Subject: New 1:18 radio-controlled short course truck

Hello,

We sell radio-controlled toys under our own brand and have them made under contract. We need a ready-to-run 1:18 short course truck with four-wheel drive, for children of eight and up who drive on paths, gravel and short grass. We plan 100,000 a year. It should look like a full-size off-road race truck in our black and blue, with a spare wheel on show.

It must fit our carton, so no more than 330 x 195 x 135 mm, and weigh under 1 kg with its battery. We want at least 20 km/h, 15 minutes from a charge, 10 mm of ground clearance when standing, and a turn within a circle of 1.3 m. Steering may be simply left, straight and right, but it must return to straight by itself, and the owner must be able to trim it from outside.

It has to use our 9.6 V pack: eight AA Ni-Cd cells, 700 mAh, 101 x 58 x 15 mm, 165 g, on a two-pole 15 A plug. A child changes it without tools. It also works with our 2.4 GHz pistol-grip transmitter, and must stop when the signal is lost.

It will be jumped, rolled and crashed. Our bench presses 50 N up on any one wheel, 50 N down on the spare, and 180 N back on the front, which we take for a wall at 2 m/s. Expect dust and damp, not puddles. It must pass ISO 8124 and IEC 62115, including a blocked drive.

We can pay 15 dollars ex works, without pack, charger and transmitter. We take it that you have what any toy contractor has: die casting, stamping, vacuum forming, painting, turning, plastic and rubber moulding, wire work and board assembly, with the usual suppliers of motors, servos, bearings, belts and fasteners.

Regards,
Product manager

---

**What the brief comes down to**

I plan for 884 g with the pack, so the truck weighs 8.7 N. Short grass may drag at a fifth of that, 1.7 N. The hard cases are the bench's: 50 N up under one tyre, 50 N down on the spare, 180 N on the nose. At 100,000 a year moulds pay for themselves quickly, and 15 dollars rules out most bought mechanisms.

**Where the pack and motor go**

The pack is the largest lump, so it is placed first. Laid flat beside a central drive shaft, its middle would lie about 31 mm off centre and pull the truck's balance over by 165 x 31 / 884 = 5.8 mm. Flat under the shaft it lies only 6 mm off, to leave room for its plug, and the shift is 1.1 mm. The shaft then runs at 37.5 mm, 0.5 mm above the bay's roof.

The motor could lie in line behind the pack, but its body and terminals, 42.8 mm long, would stretch the truck from 291 to 334 mm, past the carton. It goes above the bay instead. Bay, spur gears and axle housing now follow each other closely, which gives a half wheelbase of 95 mm.

An aluminium plate as chassis, 250 x 90 x 2, would weigh 120 g and still need housings and a bay. One ABS tub does all of it. The rear axle is the front one turned half round, so covers, shock towers, arms, shocks and differentials share moulds.

**One motor for four wheels**

A motor on each axle would save the centre shaft, but costs a second motor, 70 g and a second driver. I use one brushed 380. A brushless motor and its controller don't fit the price.

Gears of 42/12 and 38/15 give 8.87 to 1. At an estimated 18,000 rpm under load the wheels turn at 2,030 rpm, and 65 mm tyres make that 25 km/h. At the motor's rated 2.9 A the centre shaft gets 0.035 N m lasting, which is 0.035 x 2.53 / 0.0325 = 2.7 N at the tyres. The limit of 2.5 A that I want on the truck's mean current would leave the drive 2.5 - 0.2 - 0.03 = 2.27 A while the steering is held, and so about 2.7 x 2.27 / 2.9 = 2.1 N, against the 1.7 N of grass. The peak of 0.17 N m would give 13 N, more than the truck's weight, so the tyres slip first and I leave out a slipping clutch.

If one axle takes that whole peak, each of its drive shafts carries 0.215 N m. A 4 mm shank of glass-filled nylon then sees 16 x 215 / (π x 4³) = 17 MPa. The slot for the pin in its outer ball is weaker and needs a test.

The motor pinion is brass, as the fastest gear. The main gear, bevel pinions and side gears are moulded acetal. The differential cases with their ring gears, and the planets, are glass-filled nylon. Ten oiled sintered bushes carry shaft, differentials and wheels. Ball bearings would cost several times as much, and a wheel's bush rubs at only 0.6 m/s under some 2 N.

**Keeping the wheels upright**

A single swinging arm at each corner is the cheapest suspension, but it would tilt the tyre by 15.5 degrees over its travel. A lower arm and an upper link of equal length keep it upright. The drive shaft has their length and slope too, 37.8 mm and 7.6 degrees, so it hardly slides in its cup. The wheel moves 5.3 mm up and 4.9 down.

The shock moves 0.62 times as far as the wheel at full droop and 0.665 times when fully pressed, where a 50 N landing puts 50 / 0.665 = 75 N on it. A 0.7 N/mm spring can't take that. A rubber ring on the plunger catches the body before the steel stop pin does; I estimate that it carries 75 N when squeezed by a third. Arms, links, hubs and towers are glass-filled nylon, and the hinges are 2 mm steel pins. The pins have heads, so nippers can draw them for a repair.

**Steering without a servo**

A servo steers in proportion, which nobody asked for, and costs more than the small 130 motor that I use. That motor turns a crown wheel, whose small pinion moves a toothed bar 8 mm each way. Two wire links turn the inner wheel by 26 degrees and the outer by 20.6. The outer kingpin then runs at 190 / sin 20.6° = 540 mm, the tyre's outer face at 570, and the circle is 1.14 m.

The bar is pushed with 5.1 N at stall. A scissor spring returns it with an estimated 1.2 N at the centre and 1.4 at the lock, so 3.7 N is left to turn the tyres. The spring's legs also pinch an eccentric peg, which is turned from below with a screwdriver: 45 degrees either way shifts the wheels by about 2.8 degrees.

**A body that takes a roll**

A vacuum-formed shell is light, but 100,000 of them need trimming and painting. One moulded shell would need paint to be black and blue, and its windows and arches pull in different directions. So a blue ABS cage carries separate black ABS panels, 1.5 mm thick, coloured in the material and held by screws. A cracked panel is changed alone.

The spare sits on a hollow post. Its foot hangs 0.4 mm above the rear axle cover, so in a roll-over it soon lands there, and the cage's bars needn't carry the whole load. The bumper is polypropylene, which bends where ABS would crack. Its middle stay lies against the tub's nose.

**Current, heat and leads**

The pack feeds one board with radio, controller, a bridge for each motor and a 5 A resettable fuse. The controller cuts a blocked drive after 1 s over 5 A, and holds the drive's root mean square over a minute at 2.9 A. It must also hold the whole truck, steering and radio included, at a mean of 2.5 A, which isn't in the model yet. The drive motor's can stays in open air, and only its plastic end enters the board's cover. The battery leads are knotted above their hole to take a pull. No lead crosses a moving joint.

**Building and mending it**

The drive, steering and board drop into the tub from above. The differentials and centre shaft go in as one unit and the axle covers clamp their bushes. Then come the motor on its mount, the corners with their arms, the towers and shocks, the steering on its deck, and the board with its cover. The finished body is lowered on and screwed down; bumper, wheels and pack follow. The pack's hatch hooks in at one end and is held at the other by a latch that fingers turn a quarter.

**Check against the brief**

- Carton: met, 291 x 173 x 120 mm against 330 x 195 x 135.
- Mass: met, 884 g against 1 kg.
- Black and blue, spare on show: met, with black panels on a blue cage and a fifth wheel at the tail.
- 20 km/h: to be tested. It is 25 on paper, but the motor's loaded speed is an estimate.
- 15 minutes: to be tested. The drive motor's rated 2.9 A, which the controller still allows, would empty the pack in 60 x 0.7 / 2.9 = 14.5 minutes, a miss. The lower limit, a mean of 2.5 A, makes it 60 x 0.7 / 2.5 = 16.8, and costs some pull on grass. Runs on a full pack have to show that it gives at least 0.25 x 2.5 / 0.7 = 89% of its charge at such a current; if not, the limit must go lower.
- Clearance: met, 12.7 mm under the latch against 10. With the suspension fully pressed it is 7.4.
- Turning circle: to be tested. It is 1.14 m without slip, but with no differential between the axles the tyres must slip a little.
- Return to straight: to be tested, as the spring must also turn the dead motor back. Trim from outside: met, about 2.8 degrees either way from below.
- Our pack, changed without tools: met for the pack, as the bay has 103 x 59 x 15.3 mm for it and fingers turn the latch. A sample must confirm that its plug fits the socket of 6.2 mm pitch.
- Transmitter and stop on lost signal: provided for in the controller, to be tested.
- 50 N on a wheel: to be tested. The rear hub reaches about 54 MPa, and the bump rubber has little in hand. If the stop pin lands, the rubber must be harder or thicker.
- 50 N on the spare, 180 N on the front: to be tested. At full speed a wall takes twelve times the energy of one at 2 m/s, and what the bumper and the tub's nose bear there has still to be worked out.
- Dust and damp: to be tested. The housings keep grit out, but none of them is sealed.
- ISO 8124 and IEC 62115: to be tested.
- 15 dollars: not costed, which must be done before moulds are ordered. Brushed motors, bushes, the missing servo, shared moulds and unpainted panels serve it.

One weak spot the controller has to guard. The steering motor's lasting push of 1 N is below the spring's 1.4 N, so long circles at full lock may heat it, even with the current pulsed down from 0.6 A to 0.2 A, which still pushes with 5.1 x 0.2 / 0.6 = 1.7 N. So the controller must count the seconds at a lock, take one off for every two spent straight, and at 20 rest that motor for 40 s; the model lacks this rule so far. It then holds a lock for a third of the time at most, which heats it like a steady 1.7 / √3 = 0.98 N. This ends long circles, and the drive stops during the rest too, as the truck can't steer. The stronger push that first reaches the lock comes on top, so a heating test, with quick weaving as well as circles, has to prove that the motor doesn't get dangerously hot.

Others remain. The steering motor stalls against plain stops, as there is no position sensor. The tyres clear the arches by under a millimetre once the hinges have play; the panels' scatter has to be set against that, and the arches raised if it is more. Changing a motor or the board takes a soldering iron.

design.py (build123d, millimetres) builds the pieces and their assembly, and ends with product, the parts list, where each made piece names the folder of its shop programs. Its other words: bodies: what moves as one, the first standing still; joins: how the copies of a body hold; joints: a tree, each at 0 in the pose drawn; stops: copies that meet at the end of a range; loops: pins that close a linkage; couples: gears, screws, belts and cables; rolls: how it runs on the floor; springs: their two ends; cables: drawn only; order: each copy with the way it comes from, and how far; show: about six seconds of the product at work; along: threaded on before the wire is fixed; bends: pressed aside as the other moves; yearly: how many are made in a year; spec: the ratings, loads, sizes and flows of such a product; drives: what moves each axis; tolerances: datums, sizes and fits that matter, by piece. Part 1 of 3:

FILE: design.py
"""A 1:18 four-wheel-drive short course truck. The nose points to -y, +x is its left side."""

import functools
import math

from build123d import *


SIDES, DOWN = (1, -1), (0, 0, -1)

# Axes
AXLE_Y = 95  # half the wheelbase
WHEEL_X = 72.5  # half the track
TYRE_R, TYRE_W = 32.5, 28
WHEEL_Z = TYRE_R
DRIVE_Z = 37.5  # centre shaft and differentials
INNER_X, KING_X = 19.5, 57  # ball centres of a drive shaft; the outer one lies on the kingpin
PIVOT_IN, PIVOT_UP = 4.5, 11  # hinge pins from those ball centres
PIVOT_X = INNER_X - PIVOT_IN
ARM = math.hypot(KING_X - INNER_X, DRIVE_Z - WHEEL_Z)
SLOPE = math.degrees(math.asin((DRIVE_Z - WHEEL_Z) / ARM))
BUMP, DROOP = 8, 7.5  # swing of an arm, degrees: 10 mm at the wheel

# Mouldings, screws and pins
DRAFT = 1
WALL = 1.8
SKIN = 1.5  # wall of the body panels
BOSS = 5.4
PILOT, CLEAR = 2.05, 2.9  # for a 2.6 self-tapping screw
SMALL_PILOT, SMALL_CLEAR, WELL = 1.75, 2.5, 4.8  # for a 2.2 one, and the recess for its head
HARD_PILOT = 1.85  # for a 2.2 one in glass-filled nylon
PIN, PIN_TIGHT, PIN_FREE = 2, 1.96, 2.2  # hinge pins and their holes
PIN_HEAD = (3.4, 0.8)  # it stops a hinge pin in the press, and nippers draw the pin by it
LEAD_IN = 0.4
CORNER_R, ROOT_R = 0.8, 0.5  # inside corners between walls, half a wall; roots of ribs, bosses and ears
GAP = 0.2  # end play of hinges
PEG, PEG_L, SOCKET = 2.4, 4, 2.6  # locating pegs of the cage

# Wheels; z is the axle, outward from the middle of the tyre
BEAD_R, BEAD_Z, BEAD_GRIP, BEAD_RIB = 18.5, 12, 0.7, 0.8  # the tyre is stretched into two grooves of its rim
FLANGE = 1.5  # of the rim, behind the tyre's inner bead
TREAD, TYRE_WALL, PITCHES, SHOULDER_R = 1.5, 2.2, 18, 8.5
BEAD_IN = BEAD_Z - 1.2 * TYRE_WALL
MIDDLE_BLOCK = [(-4.5, 1.7), (0, -0.7), (4.5, 1.7), (3.5, 3.4), (5, 5.2), (1.2, 4.8), (-1.2, 6.6), (-4.3, 5.2), (-5.8, 3.4)]  # round the tyre, and across it
SHOULDER_BLOCK = [(-3.9, 6.6), (0.5, 7.2), (4, 8.3), (2.6, 10.5), (4.6, 15), (-1.6, 15), (-4.6, 10)]
RING_R, RING_IN, RING_BARB = 20.5, 15.3, 0.32
BARREL_IN = 17
CATCH_R, CATCH_W, CATCH_Z = 16.5, 7, 10.8  # a catch between each two spokes holds the ring's barb
SPOKES, SPOKE_Z = 8, (7, 11)
HUB_D, HUB_Z, HUB_FLOOR = 10, (1.8, 11.5), (6, 8)
HEX = 5  # across the flats of the wheel drive
SPARE_AT, SPARE_TILT = (0, 102, 96), 17

# Bonnet: y, then x and z of the middle, the edge of the raised panel, its foot, the foot of the wing, its crest, its crease and its lip
BONNET = [
    (-146, (0, 68.5), (17.5, 68), (24, 58), (44, 58), (53, 57), (56, 55), (58, 51)),
    (-138, (0, 73), (18.5, 72.5), (25, 63.5), (45, 64), (54, 63), (57, 61), (59, 57)),
    (-130, (0, 76.5), (20, 76), (26.5, 68), (46, 69), (55, 70), (59, 68), (61.5, 65)),
    (-122, (0, 79), (21.5, 78.5), (28, 72), (45, 73), (56, 78), (63, 72.5), (67, 66)),
    (-113, (0, 81), (22.5, 80.5), (29, 75.5), (44, 75.5), (57, 82), (68, 76.5), (73, 68)),
    (-101, (0, 83.5), (23, 83), (29, 79), (43, 78), (58, 84), (71, 81), (77.5, 73)),
    (-84, (0, 85.5), (23, 85), (28.5, 81.5), (43, 79.5), (59, 82.5), (71, 80), (77.5, 73)),
    (-66, (0, 86.5), (23, 86), (27.5, 83), (45, 79.7), (58, 78.5), (67, 76.5), (72, 71)),
    (-48, (0, 87), (23, 86), (27, 84), (46, 80.5), (55, 76.5), (60.5, 75), (64, 67)),
    (-28, (0, 87), (23, 86), (27, 84), (44, 79), (52, 74.5), (55.5, 73), (57, 60)),
]
BONNET_CROWN = (0.15, 0, 0.3, 0.7, 0.6, 0)  # bulge of each strip
NOSE = [(19, -142), (26, -135), (50, -133.5), (63, -131), (90, -122)]  # plan at NOSE_Z
NOSE_Z, NOSE_RAKE = 50, 5
NOSE_BROW = 47  # inside, the nose meets the top in a radius as far out as this, where the wings' crests flatten the corner
NOSE_EDGE = [(49, 56), (63, 61)]  # x, z of the nose's lower edge, which rises to the wings
ARCH = [(-128.5, 56), (-128, 64.5), (-121, 68.5), (-113, 71.5), (-102, 74), (-88, 73), (-80, 72),
        (-60, 68), (-44, 63.5), (-31, 58), (-20, 58)]  # y, z of the lower edge, clear of the tyre at full lock and bump
COWL = [(24, -55), (46, -53.5), (53.5, -48), (53.5, -31.5)]  # plan of the rear edge
LAMP, LAMP_Z, LAMP_SINK = [(26.5, -142), (26.5, -132), (31, -128), (44, -126), (56, -130), (56, -142)], 61, 1.2  # plan, foot and depth of a sunk headlamp panel
SEAM, SEAM_W, PANEL_LINE = [(26.8, -127), (28.3, -122), (29.2, -113), (29.2, -101), (28.7, -84), (27.8, -66)], 1, 0.45  # groove beside the raised panel, and its depth
BONNET_SCREW = (18, -127)
BONNET_BOSS_X, BONNET_PILOT = 18, 84.6  # screwed from below, and where the pilot ends

# Side panel: y, then x and z from the sill up: sill, kick line, foot of the door, belt, window sill, header
# Its tail is tucked in, clear of the rear tyre at full droop with all play of the hinges taken up.
DOOR = [(y, (55 - tuck, 12), (57.2 - 1.6 * tuck, kick - 4), (55.8 - tuck, kick + 1), (56.5, 70), (51.5, 80), (38.6, 116))
        for y, kick, tuck in ((-52, 26, 0), (4, 26, 0), (22, 31, 0), (44, 38, 0), (64, 37, 1.6), (86, 33, 1.8))]
DOOR_CROWN = (0.2, 0, 0.4, 0.3, 0.2)
DOOR_EDGE = [(-24, 17), (63, 17), (67, 25), (73, 31), (75, 50), (81, 58), (77, 71), (69, 78), (68, 91), (56, 111), (-30, 111), (-47.5, 83), (-47.5, 78.3), (-31, 75.3),
             (-31, 57), (-27, 50)]
WINDOW = [(-37, 82), (57, 81), (63, 86), (57, 98), (49, 106), (-23, 107)]
DOOR_SCREWS = [(-21, 64), (77, 64), (-11, 40.5), (69, 40.5)]
DOOR_SEAT = 51.3  # where the panel's bosses meet the cage

# Roof: y, then x and z of the middle, the shoulder and the edge
ROOF = [
    (-46, (0, 104), (28, 103), (42, 100)), (-36, (0, 109.5), (28, 109), (42, 107)), (-27, (0, 114), (28, 113.8), (42, 113.1)),
    (-5, (0, 116.5), (28, 115.5), (42, 113.2)), (20, (0, 118.5), (28, 116.5), (42, 113.2)), (42, (0, 117.5), (28, 116), (42, 113.2)),
    (62, (0, 114.5), (28, 114), (42, 113)),
]
ROOF_CROWN = (0.2, 0.2)
ROOF_EDGE = [(27, -41), (33, -36), (39.8, -28), (39.8, 56), (30, 59)]
SCOOP = [  # y, then inner foot, inner and outer edge of the top, outer foot
    (-30, (12, 111), (15, 118.2), (34, 117.6), (38, 111)), (-5, (11, 113), (15, 119), (33, 118.2), (38, 112)),
    (20, (8, 114), (14, 119.2), (32, 118), (38, 112)), (42, (6, 112), (12, 117), (31, 116.6), (38, 111)), (62, (6, 108), (12, 112), (30, 112), (38, 107)),
]
SCOOP_CROWN = (0, 0.3, 0)
SCOOP_Y, SCOOP_MOUTH = -27, (17, 32, 115.1)  # front face; x from, x to and top of the slit
ROOF_SCREW_Y, ROOF_SEAT = 20, 113
ROOF_BOSS_X, ROOF_PILOT = 8, 113  # screwed from below, and where the pilot ends

# Rear wing: y, then x and z of the top of the sail, its crease, its foot, the crown and the lip
WING = [
    (58, (36, 109), (46, 95), (51.5, 81), (57, 74), (61, 60)), (70, (36, 107), (46, 93), (52, 81.5), (59.5, 75), (66, 62)),
    (82, (36, 104.5), (46, 90), (52, 81.5), (65, 78.8), (75, 70.7)),
    (95, (36, 101), (46, 87), (51.5, 81.5), (68, 79.8), (79, 73)), (115, (37, 88), (46, 82.5), (51, 80.5), (68, 79), (80, 73)),
    (130, (38, 79.5), (46, 78.7), (51, 78.4), (67, 77), (80, 72.5)), (143, (38, 76), (46, 75.7), (51, 75.5), (66, 74.5), (80, 71)),
]
WING_CROWN = (0.2, 0, 0.5, 0.8)
WING_EDGE = [(37.5, 62), (42.5, 62), (46.5, 69), (52, 70.5), (57.2, 71), (65.5, 71), (74, 82), (78, 95), (78, 126), (62, 139), (42, 136), (37.5, 100)]
WING_ARCH = [(60, 57), (70, 63.4), (79, 70), (94, 73), (110, 72)]  # y, z of the lower edge, clear of the tyre at full bump
SAIL_VENT = [(46.6, 73), (51, 73), (50.2, 104), (46.6, 96)]  # plan of the blind vent under the sail's crease
WING_SCREWS, WING_SEAT, WING_LUG = (85, 112), 66.5, 4.6

# Cage; a side frame stands upright to CAGE_KNEE and leans in above it
TUBE, BRACE = 4.2, 3.7
CAGE_X, CAGE_KNEE, CAGE_LEAN = 48.5, 76.5, 0.4
SILL_Z, BELT_Z, TOP_Z = 40.5, 64, 107
COWL_BAR = (-58, 74)
TOP_BARS = (-25, ROOF_SCREW_Y, 50)
HOOP_Y, HOOP_Z = 40, (72, 96)
CAGE_FEET = (-18, 44)
SOCKET_IN = 3  # from a side frame's middle to its sockets' mouths
TAB, TAB_REACH = 2, 5  # what the cage's screws pass through, and from a bar to its tab's screw
BAR_PILOT = 5.5  # depth in the end of a cross bar
TAIL_DROP, TAIL_LEG = 22, 18  # spare wheel's middle above its carrier, and the leg over the axle cover
TAIL_AT = (SPARE_AT[1] - TAIL_DROP * math.sin(math.radians(SPARE_TILT)), SPARE_AT[2] - TAIL_DROP * math.cos(math.radians(SPARE_TILT)))
TAIL_SPAN = 34
TAIL_END = (TAIL_AT[0] + TAIL_SPAN * math.cos(math.radians(SPARE_TILT)), TAIL_AT[1] - TAIL_SPAN * math.sin(math.radians(SPARE_TILT)))

# Bumper
BUMPER_Y, BUMPER_SWEEP = -150, (35, 0.3)  # it is swept back outboard of that x, at that slope
BUMPER_TUBE = 3.6
LOW_BAR, HOOP_TOP, WING_BAR = (59, 54.5), (23, 68.5), (49, 64.5)  # x of the corner, z
PODS, POD_D, POD_Z, POD_Y = (-16, 0, 16), 10, 61.5, (-152.5, -144)
POD_LENS = (7.6, 0.4)  # sunk inside its rim
SKID_TOP, SKID_FOOT = (21.5, 52.5), (19.5, -128, 23.5)  # x, z and x, y, z
SKID_WALL = 2.6  # along y
BUMPER_SCREW = (7.5, 27.3)
STAY, MIDDLE_STAY, STAY_Z, STAY_KNEE = 1.6, 2.3, 36.5, (-143, 54)  # a stay under each pod, and their shelf, lead a knock into the tub's nose

# Chassis tub
FLOOR_Z, FLOOR = 17, 2
NOSE_Y = 125
HOUSING_X, HOUSING_IN = 11.8, 9.7  # half widths of an axle housing
HOUSING_R, HOUSING_END = 18.3, 22.7  # round the ring gear, and toward the middle
TUB_X = 45
TUB = [(HOUSING_X, NOSE_Y), (HOUSING_X, 82.5), (20, 82.5), (34, 68), (TUB_X, 49)]
KEEL = [(66, FLOOR_Z), (74, 19), (101, 19), (NOSE_Y + 1, 23.5)]  # y, z of the underside
BAY_X, BAY_Y, BAY_ROOF, BAY_WALL, BAY_FOOT = 36, 52.5, 33.9, 1.6, 3
LEDGE, HATCH_T = 1.5, 1.6
TONGUE_X, TONGUE_W = 27, 8
COVER_SCREW, TOWER_SCREW = (15, 16.2), (7.5, -25.8)  # x, and from the axle toward the middle
EAR = 2
DECK_Z = 42
DECK_SCREWS, DECK_PEG = [(23, -45), (23, -24)], (23, -34.5)  # two pegs locate deck and lid
BOARD, BOARD_SCREW = (68, 28, 1.6), (30, 0)
BATTERY_PADS, SWITCH_PADS = [(-24, 10), (-28.8, 10)], [(-22.8, -11.8), (-18.6, -11.8)]  # plus and minus; to the switch and back
DRIVE_PADS, STEER_PADS, AERIAL_PAD = [(-9, 6), (9, 6)], [(-8, -9.5), (8, -9.5)], (31, -6.8)
AERIAL = 31  # a quarter wave at 2.4 GHz
LEAD_HOLE, LEAD_HOLE_D = (-30.3, 30), 4.6  # the knot in the battery leads can't pass it
TOP_X, TOP_Y, TOP_HEIGHT, TOP_SCREW = 37, (-19.3, 54.6), 62.2, (26, 40)  # cover of the board and the drive motor's terminals
LATCH_Y, LATCH_R, LATCH_T, LATCH_PIVOT = -59.5, 8.5, 1.8, 4.2
LATCH_FLAT, LATCH_TURN = 4.5, 90  # a quarter turn brings its flat to the hatch
LATCH_STOP, LATCH_PIP, LATCH_TRACK = (215, 2.4), (295, 0.3), 7.2  # angle and diameter of its stop, angle and height of its detent, their radius
LATCH_WASHER, WASHER_ROOM = (4.3, 9, 0.15), 0.7  # a curved spring washer, 1.2 high when free, presses with 9 N in that room
RECESS = (16.6, 22)  # the cover leaves the motor's can in the draught: half width and front of its recess
DRAIN, DRAIN_D = (28, 63), 3.5
SWITCH_AT, SWITCH, SWITCH_TRAVEL, SWITCH_PINS = (-17, -60), (12.7, 6.9, 8), 4, 4.7

# Pack of eight AA cells, IEC KR6
PACK_L, PACK_W, PACK_T, PACK_X = 101, 58, 15, 6
PACK_Z = FLOOR_Z + HATCH_T + PACK_T / 2
SOCKET_SIZE, POLE_PITCH, PLUG_L = (9.8, 22, 13.4), 6.2, 12  # it stands on edge beside the pack
PLUG_AT = (-30.3, -12, FLOOR_Z + HATCH_T + SOCKET_SIZE[2])

# Drive: 42/12 x 38/15 = 8.87 to 1, so 18,000 rpm give 25 km/h.
# Gears are (module, teeth, teeth of the mate, profile shift, face width)
BACKLASH = 0.14
MOTOR_PINION, MAIN_GEAR = (0.6, 12, 42, 0.3, 7), (0.6, 42, 12, -0.3, 5)
BEVEL, RING_GEAR = (0.8, 15, 38, 0.2, 4), (0.8, 38, 15, -0.2, 4)
PLANET, SIDE_GEAR = (0.7, 10, 20, 0.3, 3), (0.7, 20, 10, -0.3, 3)
MOTOR_Z = DRIVE_Z + MOTOR_PINION[0] * (MOTOR_PINION[1] + MAIN_GEAR[1]) / 2
MOUNT_Y, MOUNT_WALL, MOUNT_SCREW = (55, 69.5), 2.4, (19.5, 62)
GEAR_Y, CRADLE_Y = 60.5, 20.2
GEAR_CASE_X, GEAR_CASE_Y, GEAR_CASE_WALL, SHAFT_WAY = 16.4, 51.6, 1.6, 3.8  # tub and mount shut the spur gears in: half width, front, wall, the shaft's hole
MOTOR_380 = dict(d=27.7, flats=None, body=37.8, cap=5.5, tabs=5, shaft=2.3, reach=12, boss=10, boss_h=2)
END_CAP = MOTOR_380["d"] - 1  # the motor's plastic end, which alone comes near the ABS
MOTOR_SCREW_X, PINION_BORE = 8, 2.28
SHAFT_D, SHAFT_END = 3, 12  # centre shaft; it ends so far from each axle
SHAFT_TIP = 2.6  # under the bevel pinions, so that bushes and main gear pass over the knurl
GATE_NOTCH = 0.5  # a gate in a thrust face lies so deep
BEVEL_TOE, BEVEL_BACK, BEVEL_HUB = 11.7, 16.4, 18.75  # the centre shaft floats 0.45 each way, more than the tub scatters and grows when warm
SHAFT_BUSH = (3, 6, 4, 9, 1.5)  # bore, outside, length, flange, its thickness
DIFF_BUSH = (8, 12, 3.5, 14, 1)
WHEEL_BUSH = (6, 10, 10)
CASE_R, CASE_IN, CASE_Z, CASE_MOUTH, CASE_END, CASE_SHOULDER = 10.6, 7.4, 5.7, 6.3, 7.4, 8.4
CAP_SCREW_R, CAP_PILOT, CAP_CLEAR = 9.05, 1.4, 1.9  # two 1.7 self-tapping screws shut a differential
BUSH_X = CASE_SHOULDER + GAP
CASE_HUB = BUSH_X + DIFF_BUSH[2] - 0.1
CUP_HEEL = BUSH_X + DIFF_BUSH[2] + GAP - INNER_X
SIDE_BACK, PLANET_BACK, PLANET_ROOM, CROSS_PIN = 5.6, 7.7, 4.6, 18
THRUST_PAD, SIDE_NOSE = 0.5, 1.6  # behind the teeth of both gears; a side gear's hub ends 0.6 from the cross pin, room for its gate's stub
STEM, STEM_FLATS, STEM_TIGHT = 5, 4, 0.09
CUP_D, CUP_BORE, CUP_MOUTH, CUP_FLOOR, CUP_SLOT = 9, 5.6, 2.8, 3.1, 2.25
BALL, DRIVE_D, DRIVE_PIN = 5.4, 4, 2
AXLE_PIN, AXLE_SWING = (1.5, 8), 32  # through the outer ball, which can swing so many degrees on it
STUB_MOUTH, STUB_FLARE = 2.4, 0.5  # the stub axle's cup ends, and opens out for that swing, so far from the ball's centre
AXLE_RING, AXLE_RING_GAP = 0.8, 0.8  # a wire ring lies in a groove over both ends of that pin
JOURNAL = 5.5  # shoulder of the stub axle from its ball centre
BUSH_END = JOURNAL + GAP + WHEEL_BUSH[2]
BARREL_R, BARREL, LIP_BORE = 6.7, (5.9, WHEEL_X + HUB_Z[0] - KING_X - GAP), 6.6  # a lip between bush and rim holds the wheel both ways

# Suspension
EYE_R, ARM_LEG, LINK_LEG = 2.7, (3.4, 4), (2.8, 3.6)  # eyes; width and depth of the legs of the lower arms and the upper links
LUG, WIDE_LUG, FORK = 4, 7, 3.8  # half widths of the lugs, width of a fork's eye
EAR_Z, PLATE_Z = (5.2, 8.05), (8.2, 11.3)  # knuckle's ears and carrier's plates
CARRIER_WEB, CARRIER_NECK = (-7.4, -3.4), -7  # both faces of a carrier's web, and the back of the necks that join it to its eyes, from the kingpin
LOCK_STOP = 28.5  # a knuckle that is knocked back meets its carrier, so many degrees from straight
SHOCK_AT, SHOCK_Y = 30, -16  # lower eye along the arm, and from the axle
SHOCK_TOP = (25, 57)
SHOCK_EYE, SHOCK_W, SHOULDER = 7, 4, 3
SHOCK_TUBE, SHOCK_ROD, SHOCK_END, SHOCK_PIN = 6.8, 3.8, 27.2, 11.5
SEAT_D, SEAT_T, SEAT_TOP, SEAT_FOOT = 10, 1.5, 17, 6
SPRING_D, SPRING_WIRE = 9, 0.7
BUMP_RUBBER = (6.4, 5)  # 80 Shore A; squeezed by a third, it carries 75 N before the stop pin lands
TOWER_Y, TOWER_SHELF, TOWER_TOP, TOWER_BRIDGE = (-22.8, -20), 17, 24, 26  # from the differential's middle

# Steering
STEER_ARM = (-3.5, 22, 14)  # link's eye from the outer ball centre
BAR_X, BAR_Y, BAR_W, BAR_T, BAR_TRAVEL = 24.5, -65, 6, 3.4, 8
BAR_Z = DECK_Z + WALL + 0.1
POST_D, POST_H, POST_BASE = 4.5, 2.8, 8
LINK_WIRE, LINK_EYE, LINK_WRAP = 1.2, 3, 300
RACK_PINION = (0.5, 9, 0, 0.3, 3.7)
STEER_PINION, CROWN = (0.5, 9, 38, 0.3, 2.2), (0.5, 38, 9, -0.3, 2.2)
CROWN_Y = BAR_Y + BAR_W / 2 + RACK_PINION[0] * (RACK_PINION[1] / 2 + RACK_PINION[3] - 1)
STEER_Z, CROWN_FOOT = 52, 1.6  # the crown wheel's pin stands so deep under the deck
MOTOR_130 = dict(d=20.1, flats=15.1, body=25, cap=5, tabs=3, shaft=2, reach=9, boss=6.1, boss_h=1.6)
STEER_Y = -43.5  # the motor's front
LID_X, LID_Y = BAR_X - POST_BASE / 2 - BAR_TRAVEL, (-72, -16)
CENTRING_AT, CENTRING_R, CENTRING_WIRE, CENTRING_TURNS, CENTRING_PITCH, CENTRING_LEG = (13, -34, 36.65), 2.55, 0.8, 5.5, 0.85, 34
CENTRING_PEG, PEG_PAST = 2 * CENTRING_R - CENTRING_WIRE, 3.45  # the bar's peg reaches so far past the lower leg
TRIM_Y, TRIM_D, TRIM_THROW, TRIM_TURN, TRIM_FINGER = -60.8, 6.7, 1.2, 45, (3, 2)
TRIM_PIVOT = (1.7, 1.6)  # its top runs in the deck
TRIM_RING, TRIM_RING_Z = (5, 1), 3  # O-ring, squeezed 15% between the trim and the tub
TRIM_LEAD_IN = (1.2, 18, 0.3)  # length, angle and edge radius of the tub's mouth, ISO 3601-2: 7.5 across, for a ring of 7


# Shapes that many pieces use

def plane(axis, at):
    """The plane across an axis; its coordinates are the other two, in the order x, y, z."""
    return {"x": Plane.YZ.offset(at), "y": Plane.XZ.offset(-at), "z": Plane.XY.offset(at)}[axis]


def way(axis):
    return Vector(*(float(axis == a) for a in "xyz"))


def outline(points, radius=0):
    with BuildSketch() as sketch:
        Polygon(*(points if sum(a[0] * b[1] - b[0] * a[1] for a, b in zip(points, [*points[1:], points[0]])) > 0 else points[::-1]), align=None)
        if radius:
            fillet(sketch.vertices(), radius)
    return sketch.face()


def oblong(u0, u1, v0, v1, radius=0):
    return outline([(u0, v0), (u1, v0), (u1, v1), (u0, v1)], radius)


def slot(a, b, width):
    with BuildSketch() as sketch:
        SlotCenterPoint(((a[0] + b[0]) / 2, (a[1] + b[1]) / 2), b, width)
    return sketch.face()


def disc(u, v, d):
    return Face(Wire.make_circle(d / 2)).moved(Location((u, v)))


def both_sides(half):
    return [*half, *((-u, v) for u, v in reversed(half) if u)]


def inset(points, depth):
    """An open line moved to its right by depth, with mitred corners."""
    normals = [Vector(b[1] - a[1], a[0] - b[0]).normalized() for a, b in zip(points, points[1:])]
    moves = [(m + n) / (1 + m.dot(n)) * depth for m, n in zip([normals[0], *normals], [*normals, normals[-1]])]
    return [(p[0] + m.X, p[1] + m.Y) for p, m in zip(points, moves)]


def prism(axis, face, start, end, draft=0):
    """A face or a list of corners drawn along an axis; it narrows toward the end by the draft."""
    face = plane(axis, start) * (outline(face) if isinstance(face, list) else face)
    solid = Solid.extrude(face, way(axis) * (end - start))
    if not draft:
        return solid
    walls = [f for f in solid.faces() if abs(f.normal_at().dot(way(axis))) < 0.5]
    return solid.draft(walls, Plane(face.center(), z_dir=way(axis) * (end - start)), draft)


def parted(axis, face, start, parting, end, draft=DRAFT):
    """A prism that narrows both ways from the parting of its mould."""
    return prism(axis, face, parting, start, draft) + prism(axis, face, parting, end, draft)


def rod(start, end, d, draft=0):
    """A round rod, d across at its start."""
    run = Vector(end) - Vector(start)
    at = Plane(start, z_dir=run)
    return Solid.make_cone(d / 2, d / 2 - run.length * math.tan(math.radians(draft)), run.length, at) if draft else Solid.make_cylinder(d / 2, run.length, at)


def post(x, y, z0, z1, d, draft=0):
    return rod((x, y, z0), (x, y, z1), d, draft)


def turned(profile, radius=0):
    """A profile of (r, z) turned about z."""
    return Solid.revolve(Plane.XZ * outline(profile, radius), 360, Axis.Z)


def peg(root, heading):
    """A peg with a lead-in at its tip."""
    return Plane(root, z_dir=heading).location * turned([(0, 0), (PEG / 2, 0), (PEG / 2, PEG_L - 0.6), (PEG / 2 - 0.3, PEG_L), (0, PEG_L)])


def funnel(mouth, heading, d):
    """The lead-in of a hole that runs along the heading."""
    return Solid.make_cone(d / 2 + LEAD_IN, d / 2 - 0.1, LEAD_IN + 0.1, Plane(mouth, z_dir=heading))


def eye(x, y0, y1, z=0):
    """The eye of a hinge along y, with a lead-in at each end."""
    long, r = abs(y1 - y0), EYE_R
    return Plane((x, min(y0, y1), z), z_dir=(0, 1, 0)).location * turned([(0, 0), (r - LEAD_IN, 0), (r, LEAD_IN), (r, long - LEAD_IN), (r - LEAD_IN, long), (0, long)])


def polar(r, angle):
    return r * math.cos(math.radians(angle)), r * math.sin(math.radians(angle))


def ball(at, d):
    return Solid.make_sphere(d / 2, Plane(at, z_dir=(2, 3, 6)))


def tube(path, d):
    """A bar of the cage through its corners, with a knuckle at each inner one."""
    return [*(rod(a, b, d) for a, b in zip(path, path[1:])), *(ball(p, d + 0.2) for p in path[1:-1])]


def hexagon(flats):
    return [(flats / math.sqrt(3) * math.cos(math.radians(a)), flats / math.sqrt(3) * math.sin(math.radians(a))) for a in range(0, 360, 60)]


def flip(shape):
    return shape.mirror(Plane.YZ)


def creases(shape, inside, least=20):
    """The inside or the outside corners of a shape: the edges at which its faces turn by more than so many degrees."""
    met, found = {}, ShapeList()
    for face in shape.faces():
        for edge in face.edges():
            normal = face.normal_at(edge @ 0.5)
            if edge in met and normal.get_angle(met[edge]) > least and (normal.cross(met[edge]).dot(edge % 0.5) < 0) == inside:
                found.append(edge)
            met[edge] = normal
    return found


def within(edges, x=None, y=None, z=None):
    """The edges that lie wholly in these ranges."""
    ranges = [(k, sorted(span)) for k, span in enumerate((x, y, z)) if span]
    return [e for e in edges if all(low - 0.01 < tuple(e @ t)[k] < high + 0.01 for k, (low, high) in ranges for t in (0, 0.5, 1))]


def rounded(solid, radius, rim):
    """A box or the room in it, with its outside corners rounded but for those at the height of its rim."""
    edges = creases(solid, False)
    return solid.fillet(radius, [e for e in edges if not within([e], z=(rim, rim))])


def even(rows, step=7):
    """Rows at even steps of y, on curves that pass through the given ones and never overshoot them."""
    flat = [[v for p in row[1:] for v in p] for row in rows]
    ys = [row[0] for row in rows]
    rates = [[(v - u) / (y1 - y0) for u, v in zip(a, b)] for a, b, y0, y1 in zip(flat, flat[1:], ys, ys[1:])]
    slopes = [rates[0], *([2 * p * q / (p + q) if p * q > 0 else 0 for p, q in zip(a, b)] for a, b in zip(rates, rates[1:])), rates[-1]]
    count, out = round((ys[-1] - ys[0]) / step), []
    for i in range(count + 1):
        y = ys[0] + (ys[-1] - ys[0]) * i / count
        k = max(j for j in range(len(ys) - 1) if ys[j] <= y)
        h = ys[k + 1] - ys[k]
        t = (y - ys[k]) / h
        r = [(1 + 2 * t) * (1 - t) ** 2 * a + t * (1 - t) ** 2 * h * p + t * t * (3 - 2 * t) * b + t * t * (t - 1) * h * q
             for a, b, p, q in zip(flat[k], flat[k + 1], slopes[k], slopes[k + 1])]
        out.append((y, list(zip(r[::2], r[1::2]))))
    return out


def hull(rows, crowns, depth, close, whole=False):
    """The solid under a panel's skin, or under the face that lies depth inside it. close(points) gives the corners that shut each section;
    whole mirrors the rows about the middle."""
    rows, wires = even(rows), []
    for k, (y, points) in enumerate(rows):
        before, after = rows[max(k - 1, 0)], rows[min(k + 1, len(rows) - 1)]
        rise = [(b[1] - a[1]) / (after[0] - before[0]) for a, b in zip(before[1], after[1])]
        bulges = list(crowns)
        if whole:
            points, rise, bulges = [*((-x, z) for x, z in points[:0:-1]), *points[1:]], [*rise[:0:-1], *rise[1:]], [*crowns[:0:-1], *crowns]
        upward = points[-1][1] - points[0][1] > abs(points[-1][0] - points[0][0])  # a side panel, whose inside lies to the left
        moved = inset(points, -depth if upward else depth)
        if not upward:
            moved = [(x, z - depth * (math.hypot(1, r) - 1)) for (x, z), r in zip(moved, rise)]  # the wall keeps its thickness on slopes
        spots = [Vector(x, y, z) for x, z in moved]
        edges = [Edge.make_bezier(a, (a + b) / 2 + Vector(a.Z - b.Z, 0, b.X - a.X).normalized() * 2 * (-c if upward else c), b)
                 for a, b, c in zip(spots, spots[1:], bulges)]
        corners = [spots[-1], *(Vector(x, y, z) for x, z in close(moved)), spots[0]]
        wires.append(Wire([*edges, *(Edge.make_line(a, b) for a, b in zip(corners, corners[1:]))]))
    return Solid.make_loft(wires)


def flank(module, teeth, pitch_r, shift):
    """Radius and angle from the middle of a gap for the root and three points of a 20 degree involute."""
    pressure = math.radians(20)
    base, root, tip = pitch_r * math.cos(pressure), pitch_r - module * (1.25 - shift), pitch_r + module * (1 + shift)
    involute = lambda r: math.tan(a := math.acos(min(base / r, 1))) - a
    half_gap = (math.pi * module / 2 - 2 * shift * module * math.tan(pressure) + BACKLASH / 2) / (2 * pitch_r) - involute(pitch_r)
    low = max(base, root + 0.25 * module)
    return [(r, half_gap + involute(r)) for r in (root, low, (low + tip) / 2, tip)]


def spur_face(gear):
    """The outline of a spur gear, with a gap on +x."""
    module, teeth, _, shift, _ = gear
    side, edges = flank(module, teeth, module * teeth / 2, shift), []
    for k in range(teeth):
        at = lambda r, a: Vector(r * math.cos(a + 2 * math.pi * k / teeth), r * math.sin(a + 2 * math.pi * k / teeth))
        up, down = [at(r, a) for r, a in side], [at(r, 2 * math.pi / teeth - a) for r, a in side]
        edges += [Edge.make_line(at(side[0][0], -side[0][1]), up[0]), Edge.make_line(up[0], up[1]), Edge.make_three_point_arc(*up[1:]),
                  Edge.make_line(up[3], down[3]), Edge.make_three_point_arc(*down[:0:-1]), Edge.make_line(down[1], down[0])]
    return Face(Wire(edges))


def bevel(gear, back):
    """A straight bevel gear with its apex at the origin, its back at z = -back and a gap on +x."""
    module, teeth, mate, shift, width = gear
    cone = math.atan2(teeth, mate)
    pitch_r, distance = module * teeth / 2, module * math.hypot(teeth, mate) / 2
    virtual = pitch_r / math.cos(cone)
    side = flank(module, teeth, virtual, shift)
    spot = lambda r, a: Vector(r * math.cos(cone) * math.cos(a / math.cos(cone)), r * math.cos(cone) * math.sin(a / math.cos(cone)),
                               (r - virtual) * math.sin(cone) - module * mate / 2)
    line = spot(virtual, 0).normalized()
    toe = 1 - width / distance

    def gap(scale):
        on = lambda r, a: spot(r, a) * (scale * distance / spot(r, a).dot(line))
        left, right = [on(r, a) for r, a in side], [on(r, -a) for r, a in side]
        over = [right[3], on(side[3][0] + 0.4 * module, -side[3][1]), on(side[3][0] + 0.4 * module, side[3][1]), left[3]]
        return Wire([Edge.make_line(left[0], right[0]), Edge.make_line(right[0], right[1]), Edge.make_three_point_arc(*right[1:]),
                     *(Edge.make_line(a, b) for a, b in zip(over, over[1:])), Edge.make_three_point_arc(*left[:0:-1]), Edge.make_line(left[1], left[0])])

    tip, root = spot(side[3][0] - 0.02, 0), spot(side[0][0] - 0.05, 0)
    blank = turned([(0, -back), (tip.X + 0.02, -back), (tip.X, tip.Z), (tip.X * toe, tip.Z * toe), (root.X * toe, root.Z * toe), (0, root.Z * toe)])
    cutter = Solid.make_loft([gap(toe - 0.05), gap(1.3)], ruled=True)
    return blank.cut(*(cutter.rotate(Axis.Z, 360 * k / teeth) for k in range(teeth)))


# Wheels

def tyre_section(depth):
    """The outside of the tyre, or what lies depth inside the tops of its blocks."""
    inside = max(depth - TREAD, 0)
    r, z, bead, foot = TYRE_R - depth, TYRE_W / 2 - 0.7 * depth - 0.3 * inside, BEAD_Z - 1.2 * inside, BEAD_R - BEAD_GRIP - inside
    half = [(foot, bead), (RING_R + 0.3, bead), (RING_R + 2, z), (r, z)]
    with BuildSketch() as section:
        add(outline([*half, *((u, -v) for u, v in half[::-1])]))
        fillet(section.vertices().group_by(Axis.X)[-1], SHOULDER_R - 0.8 * depth)
    return Solid.revolve(Plane.XZ * section.face(), 360, Axis.Z).rotate(Axis.Z, 90)


def make_tyre():
    pitch = 360 / PITCHES
    skin, root = tyre_section(0), tyre_section(TREAD + 0.6) + post(0, 0, -TYRE_W, TYRE_W, 2 * RING_R + 11).rotate(Axis.Z, 90)
    blocks = [((skin & prism("x", [(s * u, s * v) for u, v in corners], RING_R + 3, TYRE_R + 1)) - root).solid().rotate(Axis.Z, turn)
              for s in SIDES for corners, turn in ((MIDDLE_BLOCK, (s - 1) * pitch / 4), (SHOULDER_BLOCK, (s + 1) * pitch / 4))]
    with BuildPart() as tyre:
        add(tyre_section(TREAD))
        add([block.rotate(Axis.Z, k * pitch) for block in blocks for k in range(PITCHES)])
        add(tyre_section(TREAD + TYRE_WALL), mode=Mode.SUBTRACT)
    return tyre.part


def catch_sector():
    """What one catch takes of the barrel; its sides lean 4 degrees."""
    return prism("z", oblong(-CATCH_W / 2, CATCH_W / 2, RING_IN, RING_R), SPOKE_Z[0], BEAD_Z, 4)


def make_rim():
    spoke = [(HUB_D / 2 - 1, -1.4), (9, -1.4), (BARREL_IN + 0.5, -1.9), (BARREL_IN + 0.5, 1.9), (9, 1.4), (HUB_D / 2 - 1, 1.4)]
    rib = lambda r, s: [(r, s * BEAD_IN), (r + BEAD_RIB, s * BEAD_IN), (r + BEAD_RIB, s * (BEAD_IN - 0.8)), (r, s * (BEAD_IN - 1.6))]
    with BuildPart() as rim:
        add(turned([(BARREL_IN + 0.3, -BEAD_Z - FLANGE), (RING_R, -BEAD_Z - FLANGE), (RING_R, -BEAD_Z), (BEAD_R + 0.2, -BEAD_Z),
                    *rib(BEAD_R + 0.2, -1), *rib(BEAD_R, 1)[::-1], (BEAD_R, BEAD_Z),
                    (BARREL_IN, BEAD_Z), (BARREL_IN - 0.1, SPOKE_Z[0])]))
        catch = turned([(BARREL_IN + 0.5, SPOKE_Z[0]), (BARREL_IN + 0.5, BEAD_Z), (BARREL_IN - 0.1, BEAD_Z), (CATCH_R, CATCH_Z + 0.5), (CATCH_R, CATCH_Z),
                        (BARREL_IN - 0.15, CATCH_Z), (BARREL_IN - 0.1, SPOKE_Z[0])]) & catch_sector()
        add([catch.rotate(Axis.Z, 360 * k / SPOKES) for k in range(SPOKES)])
        dish = turned([(0, SPOKE_Z[0]), (RING_R, SPOKE_Z[0]), (RING_R, BEAD_Z - 2.6), (RING_IN - 0.3, BEAD_Z - 2.6), (HUB_D / 2 - 2, SPOKE_Z[1]),
                       (0, SPOKE_Z[1])])
        add([(prism("z", spoke, *SPOKE_Z, 4) & dish).rotate(Axis.Z, 360 * (k + 0.5) / SPOKES) for k in range(SPOKES)])
        add(turned([(0, HUB_Z[0]), (HUB_D / 2 - 0.5, HUB_Z[0]), (HUB_D / 2, SPOKE_Z[0]), (HUB_D / 2 - 0.3, HUB_Z[1]), (0, HUB_Z[1])]))
        add([prism("z", hexagon(HEX + 0.08), HUB_FLOOR[0], 0, -0.6), post(0, 0, HUB_FLOOR[1], HUB_Z[1], 5.8, -3),
             post(0, 0, *HUB_FLOOR, CLEAR)], mode=Mode.SUBTRACT)
    return rim.part


def make_rim_ring():
    with BuildPart() as ring:
        add(turned([(RING_IN + 0.1, BEAD_Z - 2.4), (CATCH_R - 0.1, BEAD_Z - 2.4), (CATCH_R + RING_BARB, CATCH_Z - 0.5),
                    (CATCH_R + RING_BARB, CATCH_Z - 0.05), (CATCH_R, CATCH_Z - 0.05), (CATCH_R, BEAD_Z), (RING_R, BEAD_Z),
                    (RING_R - 0.1, TYRE_W / 2 - 0.6), (RING_R - 0.7, TYRE_W / 2), (RING_IN + 1.6, TYRE_W / 2), (RING_IN, BEAD_Z + 0.4)]))
    return ring.part


# Body panels

def well(seat, mouth):
    """A screw's recess in a panel: the boss round it, and what is cut from it."""
    run = (Vector(mouth) - Vector(seat)).normalized()
    return rod(seat, mouth, WELL + 2.4, -DRAFT), [rod(Vector(seat) + run * SKIN, Vector(mouth) + run * 3, WELL, -DRAFT),
                                                  rod(Vector(seat) - run, mouth, SMALL_CLEAR)]


@functools.cache
def bonnet_form(depth):
    base = NOSE_Z - 4 - depth
    skirt = lambda p: [(p[-1][0] + 0.06 * (p[-1][1] - base), base), (p[0][0] - 0.06 * (p[0][1] - base), base)]
    nose = inset(both_sides(NOSE[::-1]), depth)
    return hull(BONNET, BONNET_CROWN, depth, skirt, whole=True) & prism("z", [*nose, (-100, 0), (100, 0)], NOSE_Z - 6, 95,
                                                                        NOSE_RAKE).moved(Location((0, -0.5, 0)))


@functools.cache
def bonnet_hull(depth, radius=0):
    """The bonnet with its two headlamp panels sunk in, or what lies depth inside it; radius rounds the edges of its nose."""
    whole, sunk = bonnet_form(depth), bonnet_form(depth + LAMP_SINK)
    if radius:
        whole, sunk = (form.fillet(radius, [e for e in within(creases(form, False), x=(-NOSE_BROW, NOSE_BROW), y=(BUMPER_Y, -NOSE_Y)) if e.center().Z > NOSE_Z])
                       for form in (whole, sunk))
    lamp = prism("z", inset([LAMP[-1], *LAMP, LAMP[0]], -depth)[1:-1], LAMP_Z - depth, 80, -3) - sunk
    return whole - lamp - flip(lamp)


def under_arch():
    """What lies under the bonnet's lower edge. It is cut across the truck, but along it through the nose, whose wall so keeps its thickness to the edge."""
    across = prism("x", [*ARCH, (20, ARCH[-1][1]), (20, 0), (ARCH[0][0], 0)], -130, 130)
    return across + prism("y", both_sides([*NOSE_EDGE, (130, NOSE_EDGE[-1][1]), (130, 0)]), -200, BONNET_SCREW[1])


def bonnet_wells():
    return [well((s * BONNET_SCREW[0], BONNET_SCREW[1], DRIVE_Z + TOWER_TOP), (s * BONNET_SCREW[0], BONNET_SCREW[1], 82)) for s in SIDES]


BONNET_BOSSES = [(s * BONNET_BOSS_X, COWL_BAR[0] - TAB_REACH, COWL_BAR[1] + TAB) for s in SIDES]
ROOF_BOSSES = [(s * ROOF_BOSS_X, TOP_BARS[0] + TAB_REACH, TOP_Z) for s in SIDES]


def make_bonnet():
    wells = bonnet_wells()
    with BuildPart() as bonnet:
        add(bonnet_hull(0) - bonnet_hull(SKIN, CORNER_R) - under_arch())
        add(prism("z", [*both_sides([(90, 0), (90, COWL[-1][1]), *COWL[::-1]])], NOSE_Z, 95), mode=Mode.SUBTRACT)
        seam = prism("z", [*SEAM, *inset(SEAM, SEAM_W)[::-1]], LAMP_Z, 90) - bonnet_form(PANEL_LINE)
        add([seam, flip(seam)], mode=Mode.SUBTRACT)
        add([boss & bonnet_hull(SKIN / 2) for boss, _ in wells])
        add([cut for _, cuts in wells for cut in cuts], mode=Mode.SUBTRACT)
        for x, y, z in BONNET_BOSSES:
            add(post(x, y, z, 90, 4.4, -0.5) & bonnet_hull(SKIN / 2))
            fillet(within(creases(bonnet.part, True), x=(x - 3, x + 3), y=(y - 3, y + 3)), ROOT_R)
            add(post(x, y, z, BONNET_PILOT, SMALL_PILOT + 0.05, 0.5), mode=Mode.SUBTRACT)
    return bonnet.part


@functools.cache
def door_hull(depth):
    return hull(DOOR, DOOR_CROWN, depth, lambda p: [(20 - depth, p[-1][1]), (20 - depth, p[0][1])])


def door_wells():
    return [well((DOOR_SEAT, y, z), (58, y, z)) for y, z in DOOR_SCREWS]


@functools.cache
def make_left_side_panel():
    wells = door_wells()
    with BuildPart() as panel:
        add(door_hull(0) & prism("x", outline(DOOR_EDGE, 1), 30, 60))
        add([door_hull(SKIN), prism("x", outline(WINDOW, 2.5), 30, 60)], mode=Mode.SUBTRACT)
        add([boss & door_hull(SKIN / 2) for boss, _ in wells])
        add([cut for _, cuts in wells for cut in cuts], mode=Mode.SUBTRACT)
    return panel.part


def make_right_side_panel():
    with BuildPart() as panel:
        add(flip(make_left_side_panel()))
    return panel.part


@functools.cache
def roof_hull(depth, radius=0):
    """The roof with its two scoops, or what lies depth inside it; radius rounds the scoops' upper edges."""
    floor = lambda p: [(p[-1][0], 95 - depth), (p[0][0], 95 - depth)]
    plan = oblong(0, 50, SCOOP_Y + depth, 58)
    scoop = hull(SCOOP, SCOOP_CROWN, depth, lambda p: [(p[-1][0], 100), (p[0][0], 100)]) & prism("z", plan, 113, 125, 6).fuse(prism("z", plan, 113, 105))
    if radius:
        scoop = scoop.fillet(radius, [e for e in creases(scoop, False) if e.center().Z > 113.1 and e.length > 12])
    return hull(ROOF, ROOF_CROWN, depth, floor, whole=True) + scoop + flip(scoop)


def scoop_mouths():
    mouth = prism("z", oblong(*SCOOP_MOUTH[:2], SCOOP_Y - 0.4, SCOOP_Y + 4), SCOOP_MOUTH[2], 105, -3)
    return [mouth, flip(mouth)]


def roof_well():
    return well((0, ROOF_SCREW_Y, ROOF_SEAT), (0, ROOF_SCREW_Y, 121))


def make_roof():
    boss, cuts = roof_well()
    with BuildPart() as roof:
        add(roof_hull(0))
        fillet([e for e in creases(roof.part, True, 25) if e.length > 30], CORNER_R)  # the feet of the scoops' sides
        add(prism("z", outline(both_sides(ROOF_EDGE), 1.5), 98, 125), mode=Mode.INTERSECT)
        add([roof_hull(SKIN, CORNER_R), *scoop_mouths()], mode=Mode.SUBTRACT)
        add([solid & roof_hull(SKIN / 2) for solid in (boss, *(post(x, y, z, 118, 4.4, -0.5) for x, y, z in ROOF_BOSSES))])
        fillet(within(creases(roof.part, True, 60), x=(-ROOF_BOSS_X - 3, ROOF_BOSS_X + 3)), ROOT_R)
        add([*cuts, *(post(x, y, z, ROOF_PILOT, SMALL_PILOT + 0.05, 0.5) for x, y, z in ROOF_BOSSES)], mode=Mode.SUBTRACT)
    return roof.part


@functools.cache
def wing_hull(depth):
    return hull(WING, WING_CROWN, depth, lambda p: [(p[-1][0] + 8, p[-1][1] - 9), (p[-1][0] + 8, 50 - depth), (30, 50 - depth), (30, p[0][1] + 3)])


def under_wing():
    return prism("x", [*WING_ARCH, (WING_ARCH[-1][0], 45), (WING_ARCH[0][0], 45)], 56, 95)


@functools.cache
def make_left_rear_wing():
    with BuildPart() as wing:
        add(wing_hull(0) & prism("z", outline(WING_EDGE, 1), 55, 115))
        add([wing_hull(SKIN), under_wing()], mode=Mode.SUBTRACT)
        add(prism("z", SAIL_VENT, 78, 100, -DRAFT) - wing_hull(PANEL_LINE), mode=Mode.SUBTRACT)
        for y in WING_SCREWS:
            add(post(CAGE_X, y, WING_SEAT, 95, WELL, -0.6) & wing_hull(SKIN / 2))
            add(post(CAGE_X, y, WING_SEAT, 95, PILOT + 0.05, 0.5) & wing_hull(SKIN * 1.5), mode=Mode.SUBTRACT)
    return wing.part


def make_right_rear_wing():
    with BuildPart() as wing:
        add(flip(make_left_rear_wing()))
    return wing.part


# Cage and bumper

def cage_x(z):
    return CAGE_X - CAGE_LEAN * max(z - CAGE_KNEE, 0)


def on_side(*corners):
    """Corners (y, z) of a bar in the side frame, with one more where it passes the knee."""
    path = [corners[0]]
    for a, b in zip(corners, corners[1:]):
        if (a[1] - CAGE_KNEE) * (b[1] - CAGE_KNEE) < 0:
            path.append((a[0] + (b[0] - a[0]) * (CAGE_KNEE - a[1]) / (b[1] - a[1]), CAGE_KNEE))
        path.append(b)
    return [(cage_x(z), y, z) for y, z in path]


CAGE_SOCKETS = [*((y, TOP_Z) for y in TOP_BARS[:2]), *((HOOP_Y, z) for z in HOOP_Z), TAIL_AT]
CAGE_TIES = [COWL_BAR, (TOP_BARS[2], TOP_Z), TAIL_END]  # the cross bars that are screwed to the side frames


def tie_wells():
    return [rod((cage_x(z) - SOCKET_IN + TAB, y, z), (55, y, z), WELL - 0.2, -0.5) for y, z in CAGE_TIES]


@functools.cache
def make_left_cage_side():
    front, back = TOP_BARS[0], TOP_BARS[-1]
    with BuildPart() as side:
        for corners in ([DOOR_SCREWS[3], (-31, SILL_Z), COWL_BAR], [DOOR_SCREWS[0], (TAIL_END[0], BELT_Z)], [(front, TOP_Z), (back, TOP_Z)]):
            add(tube(on_side(*corners), TUBE))
        for corners in ([COWL_BAR, DOOR_SCREWS[0]], [DOOR_SCREWS[0], DOOR_SCREWS[2]], [DOOR_SCREWS[1], DOOR_SCREWS[3]], [(-15, TOP_Z), (-4, BELT_Z)],
                        [(back, TOP_Z), (68, BELT_Z)],
                        [(HOOP_Y - 3, TOP_Z), (HOOP_Y, HOOP_Z[1])], [(HOOP_Y, HOOP_Z[1]), (49, BELT_Z)], [(HOOP_Y, HOOP_Z[0]), (HOOP_Y - 6, BELT_Z)],
                        [(16, BELT_Z), (16, HOOP_Z[1] + 1), (2, TOP_Z)], [TAIL_AT, (TAIL_AT[0] + 6, BELT_Z)], [(6, SILL_Z), (28, BELT_Z)]):
            add(tube(on_side(*corners), BRACE))
        add(tube(on_side((16, HOOP_Z[1] + 1), (HOOP_Y, HOOP_Z[1])), BRACE - 0.3))
        for spots, d, proud in ((CAGE_SOCKETS, BOSS, 2.4), (CAGE_TIES, WELL + 2.2, 2.2)):
            add([parted("x", disc(y, z, d), cage_x(z) - SOCKET_IN, cage_x(z), cage_x(z) + proud) for y, z in spots])
        for y, z in DOOR_SCREWS:
            add(parted("x", disc(y, z, BOSS), CAGE_X - 2.5, CAGE_X, DOOR_SEAT))
        add([*(post(CAGE_X, y, DRIVE_Z, DRIVE_Z + 8.5, BOSS) for y in CAGE_FEET),
             *(post(CAGE_X, y, WING_SEAT - WING_LUG, WING_SEAT, BOSS + 0.6) for y in WING_SCREWS)])
        add([*(rod((30, y, z), (55, y, z), SOCKET) for y, z in CAGE_SOCKETS), *(rod((40, y, z), (55, y, z), SMALL_PILOT) for y, z in DOOR_SCREWS),
             *(post(CAGE_X, y, DRIVE_Z, DRIVE_Z + 7, PILOT) for y in CAGE_FEET),
             *(post(CAGE_X, y, WING_SEAT - WING_LUG, WING_SEAT, CLEAR) for y in WING_SCREWS)], mode=Mode.SUBTRACT)
        add([*tie_wells(), *(rod((30, y, z), (55, y, z), SMALL_CLEAR) for y, z in CAGE_TIES)], mode=Mode.SUBTRACT)
    return side.part


def make_right_cage_side():
    with BuildPart() as side:
        add(flip(make_left_cage_side()))
    return side.part


def cross_bar(y, z, height):
    """A bar across the cage with a peg at each end; height is where it meets the side frames."""
    half = cage_x(height) - SOCKET_IN
    return [rod((-half, y, z), (half, y, z), TUBE), *(peg((s * half, y, z), (s, 0, 0)) for s in SIDES)]


def pilot_floors(y, z, height):
    """Where the pilots in the two ends of a screwed cross bar stop."""
    return [(s * (cage_x(height) - SOCKET_IN - BAR_PILOT), y, z) for s in SIDES]


def tie_bar(y, z, height):
    """A bar across the cage with a boss at each end, and the pilots in them."""
    half = cage_x(height) - SOCKET_IN
    bosses = [rod((s * half, y, z), (s * (half - BAR_PILOT - 1.5), y, z), BOSS - 0.6) for s in SIDES]
    return [rod((-half, y, z), (half, y, z), TUBE), *bosses], [rod(p, (s * half, y, z), SMALL_PILOT) for s, p in zip(SIDES, pilot_floors(y, z, height))]


SCREEN = [(COWL_BAR[0] + TUBE / 2 + 0.6, COWL_BAR[1]), (TOP_BARS[0] - TUBE / 2 - 0.6, TOP_Z)]  # y, z of the windscreen bars' bends

def make_cage_top():
    front, middle, back = TOP_BARS
    ties = [tie_bar(y, z, z) for y, z in CAGE_TIES[:2]]
    with BuildPart() as top:
        add([*(solid for solids, _ in ties for solid in solids), *(bar for y in (front, middle) for bar in cross_bar(y, TOP_Z, TOP_Z))])
        for s in SIDES:
            for low, high in ((43, 30.5), (2.5, 15)):  # pillars and the V of the windscreen
                add(tube([(s * low, *COWL_BAR), (s * low, *SCREEN[0]), (s * high, *SCREEN[1]), (s * high, front, TOP_Z)], BRACE))
            add([rod((s * 23, front, TOP_Z), (s * 9, middle, TOP_Z), BRACE), rod((s * 15, middle, TOP_Z), (s * 24, back, TOP_Z), BRACE)])
        for bosses, bar in ((BONNET_BOSSES, COWL_BAR[0]), (ROOF_BOSSES, front)):  # tabs for bonnet and roof
            for x, y, z in bosses:
                add([post(x, y, z - TAB, z, BOSS), prism("z", oblong(x - BOSS / 2, x + BOSS / 2, y, bar), z - TAB, z)])
                add(post(x, y, z - TAB, z, SMALL_CLEAR), mode=Mode.SUBTRACT)
        add(parted("z", disc(0, middle, BOSS), TOP_Z - 2.4, TOP_Z, ROOF_SEAT))
        add([*(hole for _, holes in ties for hole in holes), post(0, middle, TOP_Z - 4, TOP_Z + 7, SMALL_PILOT)], mode=Mode.SUBTRACT)
    return top.part


def make_cage_hoop():
    low, high = HOOP_Z
    with BuildPart() as hoop:
        add([bar for z in HOOP_Z for bar in cross_bar(0, z, z)])
        add([rod((s * 36, 0, low), (s * 6, 0, high), BRACE) for s in SIDES])
    return hoop.part


def make_spare_carrier():  # z is the spare wheel's axle
    seat = TAIL_DROP + HUB_Z[0]
    tie, pilots = tie_bar(TAIL_SPAN, 0, TAIL_END[1])
    with BuildPart() as carrier:
        add([*cross_bar(0, 0, TAIL_AT[1]), *tie])
        add([rod((s * 12, 0, 0), (s * 32, TAIL_SPAN, 0), BRACE) for s in SIDES])
        add(turned([(0, -TAIL_LEG), (5.25, -TAIL_LEG), (5.5, 0), (4.2, seat), (0, seat)]))  # in a roll-over its foot lands on the axle cover
        add(prism("z", hexagon(HEX), seat, TAIL_DROP + HUB_FLOOR[0], 0.6))
        add([turned([(0, -TAIL_LEG), (3.85, -TAIL_LEG), (3.6, 0), (2.4, seat - 2), (0, seat - 2)]), post(0, 0, 0, seat + 8, PILOT), *pilots], mode=Mode.SUBTRACT)
    return carrier.part


def bumper_y(x, z):
    """The face in which the bumper's bars lie: swept back at the ends, and sloping under the low bar."""
    return BUMPER_Y + BUMPER_SWEEP[1] * max(abs(x) - BUMPER_SWEEP[0], 0) + (SKID_FOOT[1] - BUMPER_Y) * max(SKID_TOP[1] - z, 0) / (SKID_TOP[1] - SKID_FOOT[2])


def make_bumper():
    bar = lambda *corners: [(x, bumper_y(x, z), z) for x, z in corners]
    knee, (x_low, z_low), (x_top, z_top), (x_wing, z_wing) = BUMPER_SWEEP[0], LOW_BAR, HOOP_TOP, WING_BAR
    foot_x, foot_y, foot_z = SKID_FOOT
    slope = [(BUMPER_Y, z_low), (BUMPER_Y, SKID_TOP[1]), (foot_y, foot_z)]
    skid = prism("x", [*((y - SKID_WALL / 2, z) for y, z in slope), *((y + SKID_WALL / 2, z) for y, z in slope[::-1])], -30, 30)
    behind = prism("x", [*slope, (foot_y, 15), (-100, 15), (-100, z_low)], -30, 30)
    nose, pod_foot = -NOSE_Y - 0.1, POD_Z - POD_D / 2 + 0.6

    def stay(x, thick, low, high):
        side = [(BUMPER_Y, pod_foot + 0.2), (POD_Y[1] - 0.4, pod_foot), STAY_KNEE, (nose, high), (nose, low + 0.2),
                (bumper_y(x, low), low), (BUMPER_Y, SKID_TOP[1])]
        return prism("x", side, x - 2, x + 2) & prism("y", oblong(x - thick / 2 - 0.15, x + thick / 2 + 0.15, 20, 60), BUMPER_Y, nose, 0.5)

    with BuildPart() as bumper:
        add(tube(bar(*both_sides([(x_low, z_low), (knee, z_low)])), BUMPER_TUBE))
        add([ball(p, BUMPER_TUBE + 0.2) for p in bar((x_low, z_low), (-x_low, z_low))])
        add(tube(bar(*both_sides([(knee - 1, z_low), (x_top, z_top)])), BUMPER_TUBE - 0.3))
        add(skid & prism("y", both_sides([(foot_x, foot_z), (SKID_TOP[0], z_low)]), -160, -120))
        for s in SIDES:
            add(tube(bar((s * (x_top + 3), z_wing), (s * knee, z_wing), (s * x_wing, z_wing), (s * (x_low - 4), z_low)), BUMPER_TUBE - 0.6))
            add(tube(bar((s * (knee - 2), z_low), (s * (knee - 2.5), SKID_TOP[1]), (s * (foot_x - 0.4), foot_z + 2)), BUMPER_TUBE - 0.6))
            add(prism("y", oblong(s * (foot_x - 2.2), s * (foot_x - 0.2), foot_z + 0.3, foot_z + 8), -140, -117, DRAFT) & behind)  # cheeks
            add(rod((s * BUMPER_SCREW[0], -140, BUMPER_SCREW[1]), (s * BUMPER_SCREW[0], -NOSE_Y, BUMPER_SCREW[1]), 8.2, DRAFT) & behind)
        add([stay(x, STAY, STAY_Z, STAY_Z + 2) if x else stay(x, MIDDLE_STAY, foot_z + 2, DRIVE_Z + 2 * EAR) for x in PODS])
        add(prism("y", oblong(PODS[0] - 1.2, PODS[-1] + 1.2, STAY_Z - STAY / 2 - 0.1, STAY_Z + STAY / 2 + 0.1), -140, nose, 0.5) & behind)
        for x in PODS:
            add(rod((x, BUMPER_Y, POD_Z), (x, POD_Y[1], POD_Z), POD_D + 1.2, 5) + rod((x, BUMPER_Y, POD_Z), (x, POD_Y[0], POD_Z), POD_D + 1.2, 14))
            add(rod((x, POD_Y[1], POD_Z), (x, POD_Y[0] + WALL, POD_Z), POD_D - 3, 2), mode=Mode.SUBTRACT)  # cored from behind
            add(rod((x, POD_Y[0], POD_Z), (x, POD_Y[0] + POD_LENS[1], POD_Z), POD_LENS[0], 30), mode=Mode.SUBTRACT)
        for s in SIDES:
            x, z = s * BUMPER_SCREW[0], BUMPER_SCREW[1]
            add([prism("y", outline([(s * 7, 39.5), (s * 12, 41), (s * 14, 48.5), (s * 8.5, 46)], 1), -155, -130),
                 rod((x, -NOSE_Y - EAR, z), (x, -140, z), 5.3, -DRAFT), rod((x, -NOSE_Y, z), (x, -135, z), CLEAR)], mode=Mode.SUBTRACT)
    return bumper.part


# Chassis

def tub_plan(side, depth):
    """The tub's outline, or what lies depth inside it, from the corners of one quarter."""
    loop = both_sides([*side, *((x, -y) for x, y in side[::-1])])
    return prism("z", inset([loop[-1], *loop, loop[0]], depth)[1:-1], DRIVE_Z, FLOOR_Z - 1, DRAFT)


def over_keel(lift):
    keel = [*((-y, z) for y, z in KEEL[::-1]), *KEEL]
    return prism("x", [*((y, z + lift) for y, z in keel), (NOSE_Y + 1, 40), (-NOSE_Y - 1, 40)], -50, 50)


def tub_hull(depth):
    return tub_plan(TUB, depth) & over_keel(FLOOR if depth else 0)


def lug(z, half):
    """The eye of an inner hinge on the side of an axle housing; z is from the differential's middle."""
    return [prism("y", slot((HOUSING_X - 1.5, z), (PIVOT_X, z), 2 * EYE_R), -half, half) & prism("y", oblong(HOUSING_IN + 0.8, 30, -20, 20), -half, half)]


def bush_seats():
    return [rod((-HOUSING_X - 1, 0, 0), (HOUSING_X + 1, 0, 0), DIFF_BUSH[1]), rod((0, HOUSING_END - 3, 0), (0, HOUSING_END + 1, 0), SHAFT_BUSH[1])]


AXLES = [Location((0, -AXLE_Y, DRIVE_Z)), Location((0, AXLE_Y, DRIVE_Z), (0, 0, 180))]  # y of each points to the truck's middle


def bay(depth):
    """The battery bay, or its walls; its ends lean in more than its sides."""
    x, y, top = BAY_X + depth, BAY_Y + depth, BAY_ROOF + depth
    lean = (top - FLOOR_Z) * math.tan(math.radians(3))
    return prism("z", oblong(-x, x, -y - 1, y + 1), FLOOR_Z, top, DRAFT) & prism("x", [(-y, FLOOR_Z), (y, FLOOR_Z), (y - lean, top), (lean - y, top)], -x, x)


def tongue_slots():
    return [prism("z", oblong(x - TONGUE_W / 2 - 0.5, x + TONGUE_W / 2 + 0.5, BAY_Y - 2.5, BAY_Y + 5.5), FLOOR_Z + FLOOR, DRIVE_Z, -3)
            for x in (TONGUE_X, -TONGUE_X)]


def standing(x, y, top, d=BOSS, base=FLOOR_Z + 1):
    return post(x, y, top, base, d, -0.5)


def pilot(x, y, mouth, floor, d=PILOT):
    return post(x, y, mouth, floor, d + 0.05, 0.55)
